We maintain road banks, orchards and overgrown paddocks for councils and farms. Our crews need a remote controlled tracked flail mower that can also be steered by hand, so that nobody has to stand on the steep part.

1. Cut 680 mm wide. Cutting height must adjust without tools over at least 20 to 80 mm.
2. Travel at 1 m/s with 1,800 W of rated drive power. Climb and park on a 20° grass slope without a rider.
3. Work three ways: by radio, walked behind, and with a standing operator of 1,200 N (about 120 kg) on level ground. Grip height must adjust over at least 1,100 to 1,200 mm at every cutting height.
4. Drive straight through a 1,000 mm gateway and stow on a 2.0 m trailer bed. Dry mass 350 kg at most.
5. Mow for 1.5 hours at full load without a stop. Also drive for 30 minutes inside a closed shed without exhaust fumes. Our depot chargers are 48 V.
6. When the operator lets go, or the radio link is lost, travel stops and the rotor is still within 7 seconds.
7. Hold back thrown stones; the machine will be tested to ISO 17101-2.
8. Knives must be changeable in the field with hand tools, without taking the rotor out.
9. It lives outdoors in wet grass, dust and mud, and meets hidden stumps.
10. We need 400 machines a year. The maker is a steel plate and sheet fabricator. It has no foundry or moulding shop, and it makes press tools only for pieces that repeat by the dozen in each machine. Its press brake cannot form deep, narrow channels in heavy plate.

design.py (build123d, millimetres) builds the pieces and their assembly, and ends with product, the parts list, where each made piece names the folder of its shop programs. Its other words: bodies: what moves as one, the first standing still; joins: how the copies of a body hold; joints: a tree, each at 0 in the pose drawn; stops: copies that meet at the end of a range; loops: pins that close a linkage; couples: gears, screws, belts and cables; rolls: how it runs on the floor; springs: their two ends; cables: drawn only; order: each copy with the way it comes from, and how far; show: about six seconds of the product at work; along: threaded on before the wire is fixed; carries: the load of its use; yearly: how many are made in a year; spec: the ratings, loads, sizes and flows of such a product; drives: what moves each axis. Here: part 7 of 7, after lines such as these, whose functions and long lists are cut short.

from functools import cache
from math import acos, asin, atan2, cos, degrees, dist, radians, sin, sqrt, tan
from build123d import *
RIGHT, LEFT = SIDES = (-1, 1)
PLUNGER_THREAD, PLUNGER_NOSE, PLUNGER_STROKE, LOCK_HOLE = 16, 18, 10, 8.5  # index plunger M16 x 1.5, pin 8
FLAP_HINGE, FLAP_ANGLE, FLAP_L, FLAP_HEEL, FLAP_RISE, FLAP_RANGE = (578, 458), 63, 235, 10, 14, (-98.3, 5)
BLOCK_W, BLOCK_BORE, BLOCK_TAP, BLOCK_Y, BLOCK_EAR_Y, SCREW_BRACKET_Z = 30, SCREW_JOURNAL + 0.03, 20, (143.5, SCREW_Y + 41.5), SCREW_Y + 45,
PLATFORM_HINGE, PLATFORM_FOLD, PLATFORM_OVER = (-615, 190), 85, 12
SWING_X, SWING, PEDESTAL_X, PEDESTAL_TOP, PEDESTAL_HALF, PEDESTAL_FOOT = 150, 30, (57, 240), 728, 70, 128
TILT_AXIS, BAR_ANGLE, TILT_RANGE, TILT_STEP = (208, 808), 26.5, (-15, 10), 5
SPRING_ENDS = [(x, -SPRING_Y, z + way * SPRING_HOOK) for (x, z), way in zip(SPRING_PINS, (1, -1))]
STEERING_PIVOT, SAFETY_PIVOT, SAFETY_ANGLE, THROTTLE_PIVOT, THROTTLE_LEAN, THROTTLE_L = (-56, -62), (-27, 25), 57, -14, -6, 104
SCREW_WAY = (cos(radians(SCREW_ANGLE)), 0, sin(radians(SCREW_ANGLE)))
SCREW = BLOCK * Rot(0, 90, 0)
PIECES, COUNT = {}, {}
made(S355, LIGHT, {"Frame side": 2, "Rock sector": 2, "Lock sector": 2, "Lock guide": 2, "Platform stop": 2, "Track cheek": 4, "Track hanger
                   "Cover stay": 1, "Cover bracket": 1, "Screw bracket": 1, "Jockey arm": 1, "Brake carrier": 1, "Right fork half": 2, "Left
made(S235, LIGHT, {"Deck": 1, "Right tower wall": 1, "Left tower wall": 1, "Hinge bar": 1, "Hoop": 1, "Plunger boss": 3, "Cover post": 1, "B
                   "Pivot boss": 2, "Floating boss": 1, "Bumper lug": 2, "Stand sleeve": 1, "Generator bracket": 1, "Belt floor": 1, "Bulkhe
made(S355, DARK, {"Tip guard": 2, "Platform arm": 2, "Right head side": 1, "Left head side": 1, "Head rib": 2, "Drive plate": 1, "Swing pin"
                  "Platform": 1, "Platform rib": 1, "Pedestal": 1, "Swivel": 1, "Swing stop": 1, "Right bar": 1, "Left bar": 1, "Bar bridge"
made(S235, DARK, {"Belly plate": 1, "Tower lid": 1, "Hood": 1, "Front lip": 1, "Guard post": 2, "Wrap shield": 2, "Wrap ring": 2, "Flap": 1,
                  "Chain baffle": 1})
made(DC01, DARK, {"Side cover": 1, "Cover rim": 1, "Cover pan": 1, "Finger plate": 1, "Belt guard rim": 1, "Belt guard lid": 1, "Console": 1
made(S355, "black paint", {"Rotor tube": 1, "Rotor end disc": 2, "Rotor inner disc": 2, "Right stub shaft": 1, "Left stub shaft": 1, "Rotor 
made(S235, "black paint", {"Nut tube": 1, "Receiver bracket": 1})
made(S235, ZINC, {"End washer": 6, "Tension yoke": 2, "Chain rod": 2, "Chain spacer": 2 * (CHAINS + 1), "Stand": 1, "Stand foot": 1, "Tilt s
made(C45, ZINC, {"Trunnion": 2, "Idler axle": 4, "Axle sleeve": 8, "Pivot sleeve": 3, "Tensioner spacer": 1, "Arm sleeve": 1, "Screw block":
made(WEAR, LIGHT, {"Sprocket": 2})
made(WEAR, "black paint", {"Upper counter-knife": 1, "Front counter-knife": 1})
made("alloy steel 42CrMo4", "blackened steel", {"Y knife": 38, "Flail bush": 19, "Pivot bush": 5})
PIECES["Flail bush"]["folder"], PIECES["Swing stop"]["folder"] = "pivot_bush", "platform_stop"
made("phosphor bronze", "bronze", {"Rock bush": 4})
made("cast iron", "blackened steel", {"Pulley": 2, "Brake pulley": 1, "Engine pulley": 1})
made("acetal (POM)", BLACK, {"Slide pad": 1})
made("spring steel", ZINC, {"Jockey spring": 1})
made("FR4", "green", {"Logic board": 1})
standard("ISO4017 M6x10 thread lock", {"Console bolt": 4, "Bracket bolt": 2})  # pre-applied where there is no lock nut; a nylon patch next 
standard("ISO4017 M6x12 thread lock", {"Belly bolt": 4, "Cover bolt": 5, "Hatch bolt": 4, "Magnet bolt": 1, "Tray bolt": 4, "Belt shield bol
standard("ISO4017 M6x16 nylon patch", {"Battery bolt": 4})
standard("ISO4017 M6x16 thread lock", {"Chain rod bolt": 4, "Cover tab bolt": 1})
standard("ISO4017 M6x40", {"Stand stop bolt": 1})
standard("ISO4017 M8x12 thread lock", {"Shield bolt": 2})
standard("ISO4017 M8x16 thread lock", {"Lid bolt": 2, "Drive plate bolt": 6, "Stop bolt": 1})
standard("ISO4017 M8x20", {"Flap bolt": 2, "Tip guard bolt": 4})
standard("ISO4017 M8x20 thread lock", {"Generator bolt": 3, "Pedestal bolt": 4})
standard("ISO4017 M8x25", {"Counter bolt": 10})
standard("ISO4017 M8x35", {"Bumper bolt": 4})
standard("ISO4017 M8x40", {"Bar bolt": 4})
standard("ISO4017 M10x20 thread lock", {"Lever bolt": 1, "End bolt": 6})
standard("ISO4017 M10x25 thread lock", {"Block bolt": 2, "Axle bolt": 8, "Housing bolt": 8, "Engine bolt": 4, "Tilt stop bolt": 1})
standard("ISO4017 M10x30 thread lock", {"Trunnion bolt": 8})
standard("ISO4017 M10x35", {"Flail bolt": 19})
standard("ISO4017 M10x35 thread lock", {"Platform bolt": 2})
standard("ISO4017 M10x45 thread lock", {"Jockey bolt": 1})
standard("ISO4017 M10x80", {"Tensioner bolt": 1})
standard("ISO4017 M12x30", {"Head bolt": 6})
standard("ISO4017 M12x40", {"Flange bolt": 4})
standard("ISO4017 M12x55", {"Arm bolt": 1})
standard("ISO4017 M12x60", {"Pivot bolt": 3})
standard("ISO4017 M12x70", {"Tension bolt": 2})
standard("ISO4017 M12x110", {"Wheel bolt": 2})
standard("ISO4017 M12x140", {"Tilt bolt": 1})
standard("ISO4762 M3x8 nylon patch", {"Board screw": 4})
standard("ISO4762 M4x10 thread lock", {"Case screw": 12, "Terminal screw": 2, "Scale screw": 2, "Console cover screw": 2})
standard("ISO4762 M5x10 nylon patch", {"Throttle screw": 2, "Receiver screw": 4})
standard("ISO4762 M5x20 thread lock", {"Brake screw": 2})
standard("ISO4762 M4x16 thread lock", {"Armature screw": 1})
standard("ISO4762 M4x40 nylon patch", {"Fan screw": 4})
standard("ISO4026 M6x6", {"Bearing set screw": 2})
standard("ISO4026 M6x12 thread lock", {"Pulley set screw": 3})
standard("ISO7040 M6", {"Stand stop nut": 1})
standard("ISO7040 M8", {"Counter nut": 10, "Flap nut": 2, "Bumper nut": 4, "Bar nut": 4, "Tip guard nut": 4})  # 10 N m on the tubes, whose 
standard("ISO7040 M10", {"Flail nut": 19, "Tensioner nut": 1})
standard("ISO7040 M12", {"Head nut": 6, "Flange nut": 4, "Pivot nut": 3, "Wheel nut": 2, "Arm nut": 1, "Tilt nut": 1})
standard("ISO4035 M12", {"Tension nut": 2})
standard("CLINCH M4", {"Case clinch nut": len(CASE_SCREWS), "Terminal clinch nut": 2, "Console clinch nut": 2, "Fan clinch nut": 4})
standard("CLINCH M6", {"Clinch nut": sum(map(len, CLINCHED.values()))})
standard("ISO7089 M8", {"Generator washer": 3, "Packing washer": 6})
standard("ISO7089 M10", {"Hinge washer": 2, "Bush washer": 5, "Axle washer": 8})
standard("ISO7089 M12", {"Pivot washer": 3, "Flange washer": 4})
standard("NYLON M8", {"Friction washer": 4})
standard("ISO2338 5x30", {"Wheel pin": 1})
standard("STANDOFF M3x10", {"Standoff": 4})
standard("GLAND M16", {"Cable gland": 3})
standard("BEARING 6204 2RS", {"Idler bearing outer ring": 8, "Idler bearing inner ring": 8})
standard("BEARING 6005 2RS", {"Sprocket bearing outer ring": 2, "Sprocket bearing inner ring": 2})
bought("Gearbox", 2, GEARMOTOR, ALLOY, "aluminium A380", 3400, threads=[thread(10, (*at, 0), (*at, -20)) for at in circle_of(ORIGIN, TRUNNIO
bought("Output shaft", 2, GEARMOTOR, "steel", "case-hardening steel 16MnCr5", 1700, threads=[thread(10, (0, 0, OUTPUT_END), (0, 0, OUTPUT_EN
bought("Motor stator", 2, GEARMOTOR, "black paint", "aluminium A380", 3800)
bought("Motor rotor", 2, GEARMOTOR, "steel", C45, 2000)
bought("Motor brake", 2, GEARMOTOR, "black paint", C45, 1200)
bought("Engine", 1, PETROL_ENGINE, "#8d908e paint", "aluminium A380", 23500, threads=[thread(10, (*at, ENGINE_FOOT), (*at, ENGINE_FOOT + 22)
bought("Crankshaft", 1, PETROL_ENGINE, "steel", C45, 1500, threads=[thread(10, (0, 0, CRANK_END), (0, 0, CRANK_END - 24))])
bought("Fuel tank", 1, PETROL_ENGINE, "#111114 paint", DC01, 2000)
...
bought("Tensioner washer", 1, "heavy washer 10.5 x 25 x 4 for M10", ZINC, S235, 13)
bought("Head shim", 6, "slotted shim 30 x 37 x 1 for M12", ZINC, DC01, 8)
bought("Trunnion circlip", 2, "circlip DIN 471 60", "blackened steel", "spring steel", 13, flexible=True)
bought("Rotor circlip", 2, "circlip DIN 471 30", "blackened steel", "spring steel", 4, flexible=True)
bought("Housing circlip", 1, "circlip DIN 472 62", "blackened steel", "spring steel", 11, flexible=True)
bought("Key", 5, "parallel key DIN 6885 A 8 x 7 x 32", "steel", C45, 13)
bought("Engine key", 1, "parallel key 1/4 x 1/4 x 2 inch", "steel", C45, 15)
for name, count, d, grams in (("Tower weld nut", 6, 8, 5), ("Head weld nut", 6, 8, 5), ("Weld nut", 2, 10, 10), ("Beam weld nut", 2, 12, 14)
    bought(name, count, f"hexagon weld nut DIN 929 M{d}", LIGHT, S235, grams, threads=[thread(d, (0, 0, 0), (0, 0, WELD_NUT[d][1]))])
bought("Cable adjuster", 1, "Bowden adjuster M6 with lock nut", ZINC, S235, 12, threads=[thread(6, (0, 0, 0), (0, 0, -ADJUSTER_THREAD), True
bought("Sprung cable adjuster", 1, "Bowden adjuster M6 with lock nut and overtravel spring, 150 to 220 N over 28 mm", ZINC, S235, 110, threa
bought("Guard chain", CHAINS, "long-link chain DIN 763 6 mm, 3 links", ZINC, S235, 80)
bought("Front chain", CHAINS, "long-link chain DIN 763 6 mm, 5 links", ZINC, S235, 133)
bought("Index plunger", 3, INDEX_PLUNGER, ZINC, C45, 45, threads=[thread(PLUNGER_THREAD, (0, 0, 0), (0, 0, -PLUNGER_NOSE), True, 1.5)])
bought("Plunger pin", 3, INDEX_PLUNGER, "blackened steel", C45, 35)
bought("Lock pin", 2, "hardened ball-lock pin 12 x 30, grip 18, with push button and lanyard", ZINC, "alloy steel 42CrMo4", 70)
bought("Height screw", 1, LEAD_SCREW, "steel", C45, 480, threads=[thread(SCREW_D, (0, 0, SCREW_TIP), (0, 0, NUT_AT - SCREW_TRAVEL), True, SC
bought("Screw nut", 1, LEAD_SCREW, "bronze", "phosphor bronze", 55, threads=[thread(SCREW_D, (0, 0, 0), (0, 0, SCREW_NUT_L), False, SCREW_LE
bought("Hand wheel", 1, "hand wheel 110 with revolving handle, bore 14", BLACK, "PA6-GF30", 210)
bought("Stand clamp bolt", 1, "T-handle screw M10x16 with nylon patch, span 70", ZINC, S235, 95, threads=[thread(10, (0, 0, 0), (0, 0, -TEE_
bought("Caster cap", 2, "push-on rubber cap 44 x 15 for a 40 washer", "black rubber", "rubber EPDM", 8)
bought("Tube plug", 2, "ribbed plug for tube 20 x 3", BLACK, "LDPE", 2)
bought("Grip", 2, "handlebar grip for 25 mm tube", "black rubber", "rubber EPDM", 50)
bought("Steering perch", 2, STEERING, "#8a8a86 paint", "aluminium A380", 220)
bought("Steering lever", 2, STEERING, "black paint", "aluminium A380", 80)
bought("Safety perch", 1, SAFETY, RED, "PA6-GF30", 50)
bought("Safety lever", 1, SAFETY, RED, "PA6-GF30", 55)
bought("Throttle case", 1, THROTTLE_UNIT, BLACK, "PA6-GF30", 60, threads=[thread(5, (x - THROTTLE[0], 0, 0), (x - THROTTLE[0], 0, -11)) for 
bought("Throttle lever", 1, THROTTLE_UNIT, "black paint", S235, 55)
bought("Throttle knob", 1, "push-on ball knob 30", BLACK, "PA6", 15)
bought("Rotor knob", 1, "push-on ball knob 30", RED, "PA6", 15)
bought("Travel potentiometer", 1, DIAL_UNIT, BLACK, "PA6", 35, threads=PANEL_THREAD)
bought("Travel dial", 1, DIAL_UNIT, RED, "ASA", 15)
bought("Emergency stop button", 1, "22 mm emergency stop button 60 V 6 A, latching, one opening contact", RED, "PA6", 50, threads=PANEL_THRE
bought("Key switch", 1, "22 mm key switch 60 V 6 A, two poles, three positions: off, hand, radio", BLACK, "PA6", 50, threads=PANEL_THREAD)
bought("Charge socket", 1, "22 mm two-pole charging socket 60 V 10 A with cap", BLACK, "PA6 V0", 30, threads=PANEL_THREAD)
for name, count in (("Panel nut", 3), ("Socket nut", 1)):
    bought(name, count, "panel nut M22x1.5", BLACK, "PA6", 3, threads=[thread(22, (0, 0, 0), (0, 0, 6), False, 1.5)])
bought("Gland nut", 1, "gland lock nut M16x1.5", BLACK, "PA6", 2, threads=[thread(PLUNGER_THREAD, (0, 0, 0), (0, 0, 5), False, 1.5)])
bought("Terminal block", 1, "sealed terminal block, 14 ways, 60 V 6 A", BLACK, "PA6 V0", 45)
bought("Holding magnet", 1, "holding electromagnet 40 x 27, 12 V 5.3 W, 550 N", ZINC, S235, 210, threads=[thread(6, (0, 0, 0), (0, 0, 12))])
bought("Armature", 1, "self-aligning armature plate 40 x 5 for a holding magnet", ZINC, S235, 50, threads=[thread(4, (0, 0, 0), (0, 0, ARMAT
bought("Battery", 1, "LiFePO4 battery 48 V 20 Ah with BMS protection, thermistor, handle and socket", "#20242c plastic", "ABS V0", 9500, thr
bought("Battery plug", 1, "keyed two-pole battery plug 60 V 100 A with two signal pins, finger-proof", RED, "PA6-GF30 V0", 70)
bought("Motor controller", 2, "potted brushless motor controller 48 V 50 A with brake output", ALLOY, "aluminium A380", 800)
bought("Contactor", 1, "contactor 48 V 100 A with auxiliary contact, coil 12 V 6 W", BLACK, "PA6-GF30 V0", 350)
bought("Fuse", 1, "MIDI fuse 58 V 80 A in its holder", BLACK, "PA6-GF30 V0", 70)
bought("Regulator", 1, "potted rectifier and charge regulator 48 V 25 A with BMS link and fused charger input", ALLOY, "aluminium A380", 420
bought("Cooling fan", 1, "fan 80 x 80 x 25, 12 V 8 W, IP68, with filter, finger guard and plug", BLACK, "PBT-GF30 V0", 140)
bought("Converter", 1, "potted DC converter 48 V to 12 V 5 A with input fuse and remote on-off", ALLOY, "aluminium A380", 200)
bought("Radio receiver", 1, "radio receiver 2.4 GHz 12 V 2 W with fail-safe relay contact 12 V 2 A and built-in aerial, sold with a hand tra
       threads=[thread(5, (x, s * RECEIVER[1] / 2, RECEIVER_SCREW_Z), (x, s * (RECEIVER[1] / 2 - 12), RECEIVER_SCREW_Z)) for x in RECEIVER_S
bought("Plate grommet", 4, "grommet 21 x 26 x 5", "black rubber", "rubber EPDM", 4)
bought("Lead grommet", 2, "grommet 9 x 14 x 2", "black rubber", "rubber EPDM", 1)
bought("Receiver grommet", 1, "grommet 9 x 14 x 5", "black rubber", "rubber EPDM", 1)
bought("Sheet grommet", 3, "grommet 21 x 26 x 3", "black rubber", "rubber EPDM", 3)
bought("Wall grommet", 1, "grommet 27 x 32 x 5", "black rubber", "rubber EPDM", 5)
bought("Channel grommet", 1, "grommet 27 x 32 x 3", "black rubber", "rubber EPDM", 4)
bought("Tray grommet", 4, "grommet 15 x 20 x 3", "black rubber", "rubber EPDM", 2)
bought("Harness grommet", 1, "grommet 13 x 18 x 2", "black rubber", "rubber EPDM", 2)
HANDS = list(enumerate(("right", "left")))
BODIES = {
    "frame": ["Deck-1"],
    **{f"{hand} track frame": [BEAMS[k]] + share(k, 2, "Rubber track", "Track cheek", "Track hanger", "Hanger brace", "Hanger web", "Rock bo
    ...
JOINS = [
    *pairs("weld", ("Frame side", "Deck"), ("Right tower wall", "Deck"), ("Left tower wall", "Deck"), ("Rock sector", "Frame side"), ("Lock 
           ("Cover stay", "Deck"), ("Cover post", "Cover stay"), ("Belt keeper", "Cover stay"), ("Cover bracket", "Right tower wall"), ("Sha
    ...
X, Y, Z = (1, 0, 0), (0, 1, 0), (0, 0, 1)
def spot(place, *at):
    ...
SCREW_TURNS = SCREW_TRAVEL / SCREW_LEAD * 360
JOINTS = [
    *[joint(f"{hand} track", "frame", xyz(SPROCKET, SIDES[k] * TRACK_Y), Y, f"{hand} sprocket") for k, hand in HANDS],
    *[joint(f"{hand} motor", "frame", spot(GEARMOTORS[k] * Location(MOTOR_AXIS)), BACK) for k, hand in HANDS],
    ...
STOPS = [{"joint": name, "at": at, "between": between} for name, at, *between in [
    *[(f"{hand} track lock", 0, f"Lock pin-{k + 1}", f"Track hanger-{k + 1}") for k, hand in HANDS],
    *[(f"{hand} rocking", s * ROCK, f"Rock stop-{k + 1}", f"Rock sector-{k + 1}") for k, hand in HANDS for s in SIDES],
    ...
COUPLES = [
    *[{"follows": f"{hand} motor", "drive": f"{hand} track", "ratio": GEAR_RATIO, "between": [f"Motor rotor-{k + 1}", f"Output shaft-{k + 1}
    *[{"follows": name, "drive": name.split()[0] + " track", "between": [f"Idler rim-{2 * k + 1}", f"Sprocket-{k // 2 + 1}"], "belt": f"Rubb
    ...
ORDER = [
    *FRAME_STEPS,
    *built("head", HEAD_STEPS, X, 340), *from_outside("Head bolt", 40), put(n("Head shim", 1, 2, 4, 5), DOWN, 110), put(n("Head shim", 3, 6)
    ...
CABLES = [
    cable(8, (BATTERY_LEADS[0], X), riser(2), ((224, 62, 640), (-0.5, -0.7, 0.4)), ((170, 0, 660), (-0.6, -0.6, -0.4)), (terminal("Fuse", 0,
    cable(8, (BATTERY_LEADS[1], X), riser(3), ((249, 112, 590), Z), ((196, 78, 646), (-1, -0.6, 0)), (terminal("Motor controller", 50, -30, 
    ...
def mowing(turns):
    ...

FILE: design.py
product = {
    "name": "Remote-controlled tracked hybrid flail mower",
    "yearly": 400,
    "pieces": PIECES,
    "bodies": BODIES,
    "joins": JOINS,
    "joints": JOINTS,
    "stops": STOPS,
    "loops": [{"between": ["height screw", "screw block"], "at": spot(SCREW, 0, 0, s * BLOCK_W / 2), "axis": SCREW_WAY} for s in SIDES],
    "couples": COUPLES,
    "springs": [{"copy": "Jockey spring-1", "from": ["frame", SPRING_ENDS[1]], "to": ["jockey arm", SPRING_ENDS[0]]}],
    "drives": [*[{"joint": f"{hand} track", "by": [f"Motor stator-{k + 1}", f"Motor rotor-{k + 1}"], "rated": 62, "peak": 120, "speed": 750, "brake": True} for k, hand in HANDS],
               {"joint": "crankshaft", "by": ["Engine-1", "Crankshaft-1"], "rated": 17.5, "peak": 26, "speed": 21600}],
    "rolls": {"along": X, "wheels": [[f"{hand} caster wheel", f"Caster wheel-{k + 1}"] for k, hand in HANDS]},
    "cables": CABLES,
    "order": ORDER,
    "show": [
        {"move": {"flap": FLAP_RANGE[0], "platform lock": PLUNGER_STROKE}, "seconds": 0.6},
        {"move": {"platform": -PLATFORM_FOLD, "cutting height": SCREW_TURNS / 2, "swing lock": PLUNGER_STROKE, "tilt lock": PLUNGER_STROKE}, "seconds": 1},
        {"move": {"platform lock": 0, "cutting height": 0, "handlebar swing": SWING / 2, "handlebar tilt": -TILT_STEP}, "seconds": 1},
        {"move": {"swing lock": 0, "tilt lock": 0, "safety lever": SAFETY_ANGLE}, "seconds": 0.5},
        {"move": {"throttle lever": 30, "travel dial": 60, "crankshaft": 720}, "seconds": 0.6},
        {"move": mowing(2), "seconds": 2.8, "steady": True},
    ],
    "carries": [{"on": ["Platform-1"], "newtons": 1200}],  # the rider, who stands there only when it is let down
    "spec": {"grams": 295000, "size": [1650, 876, None], "volts": 48, "watts": 1800},
}
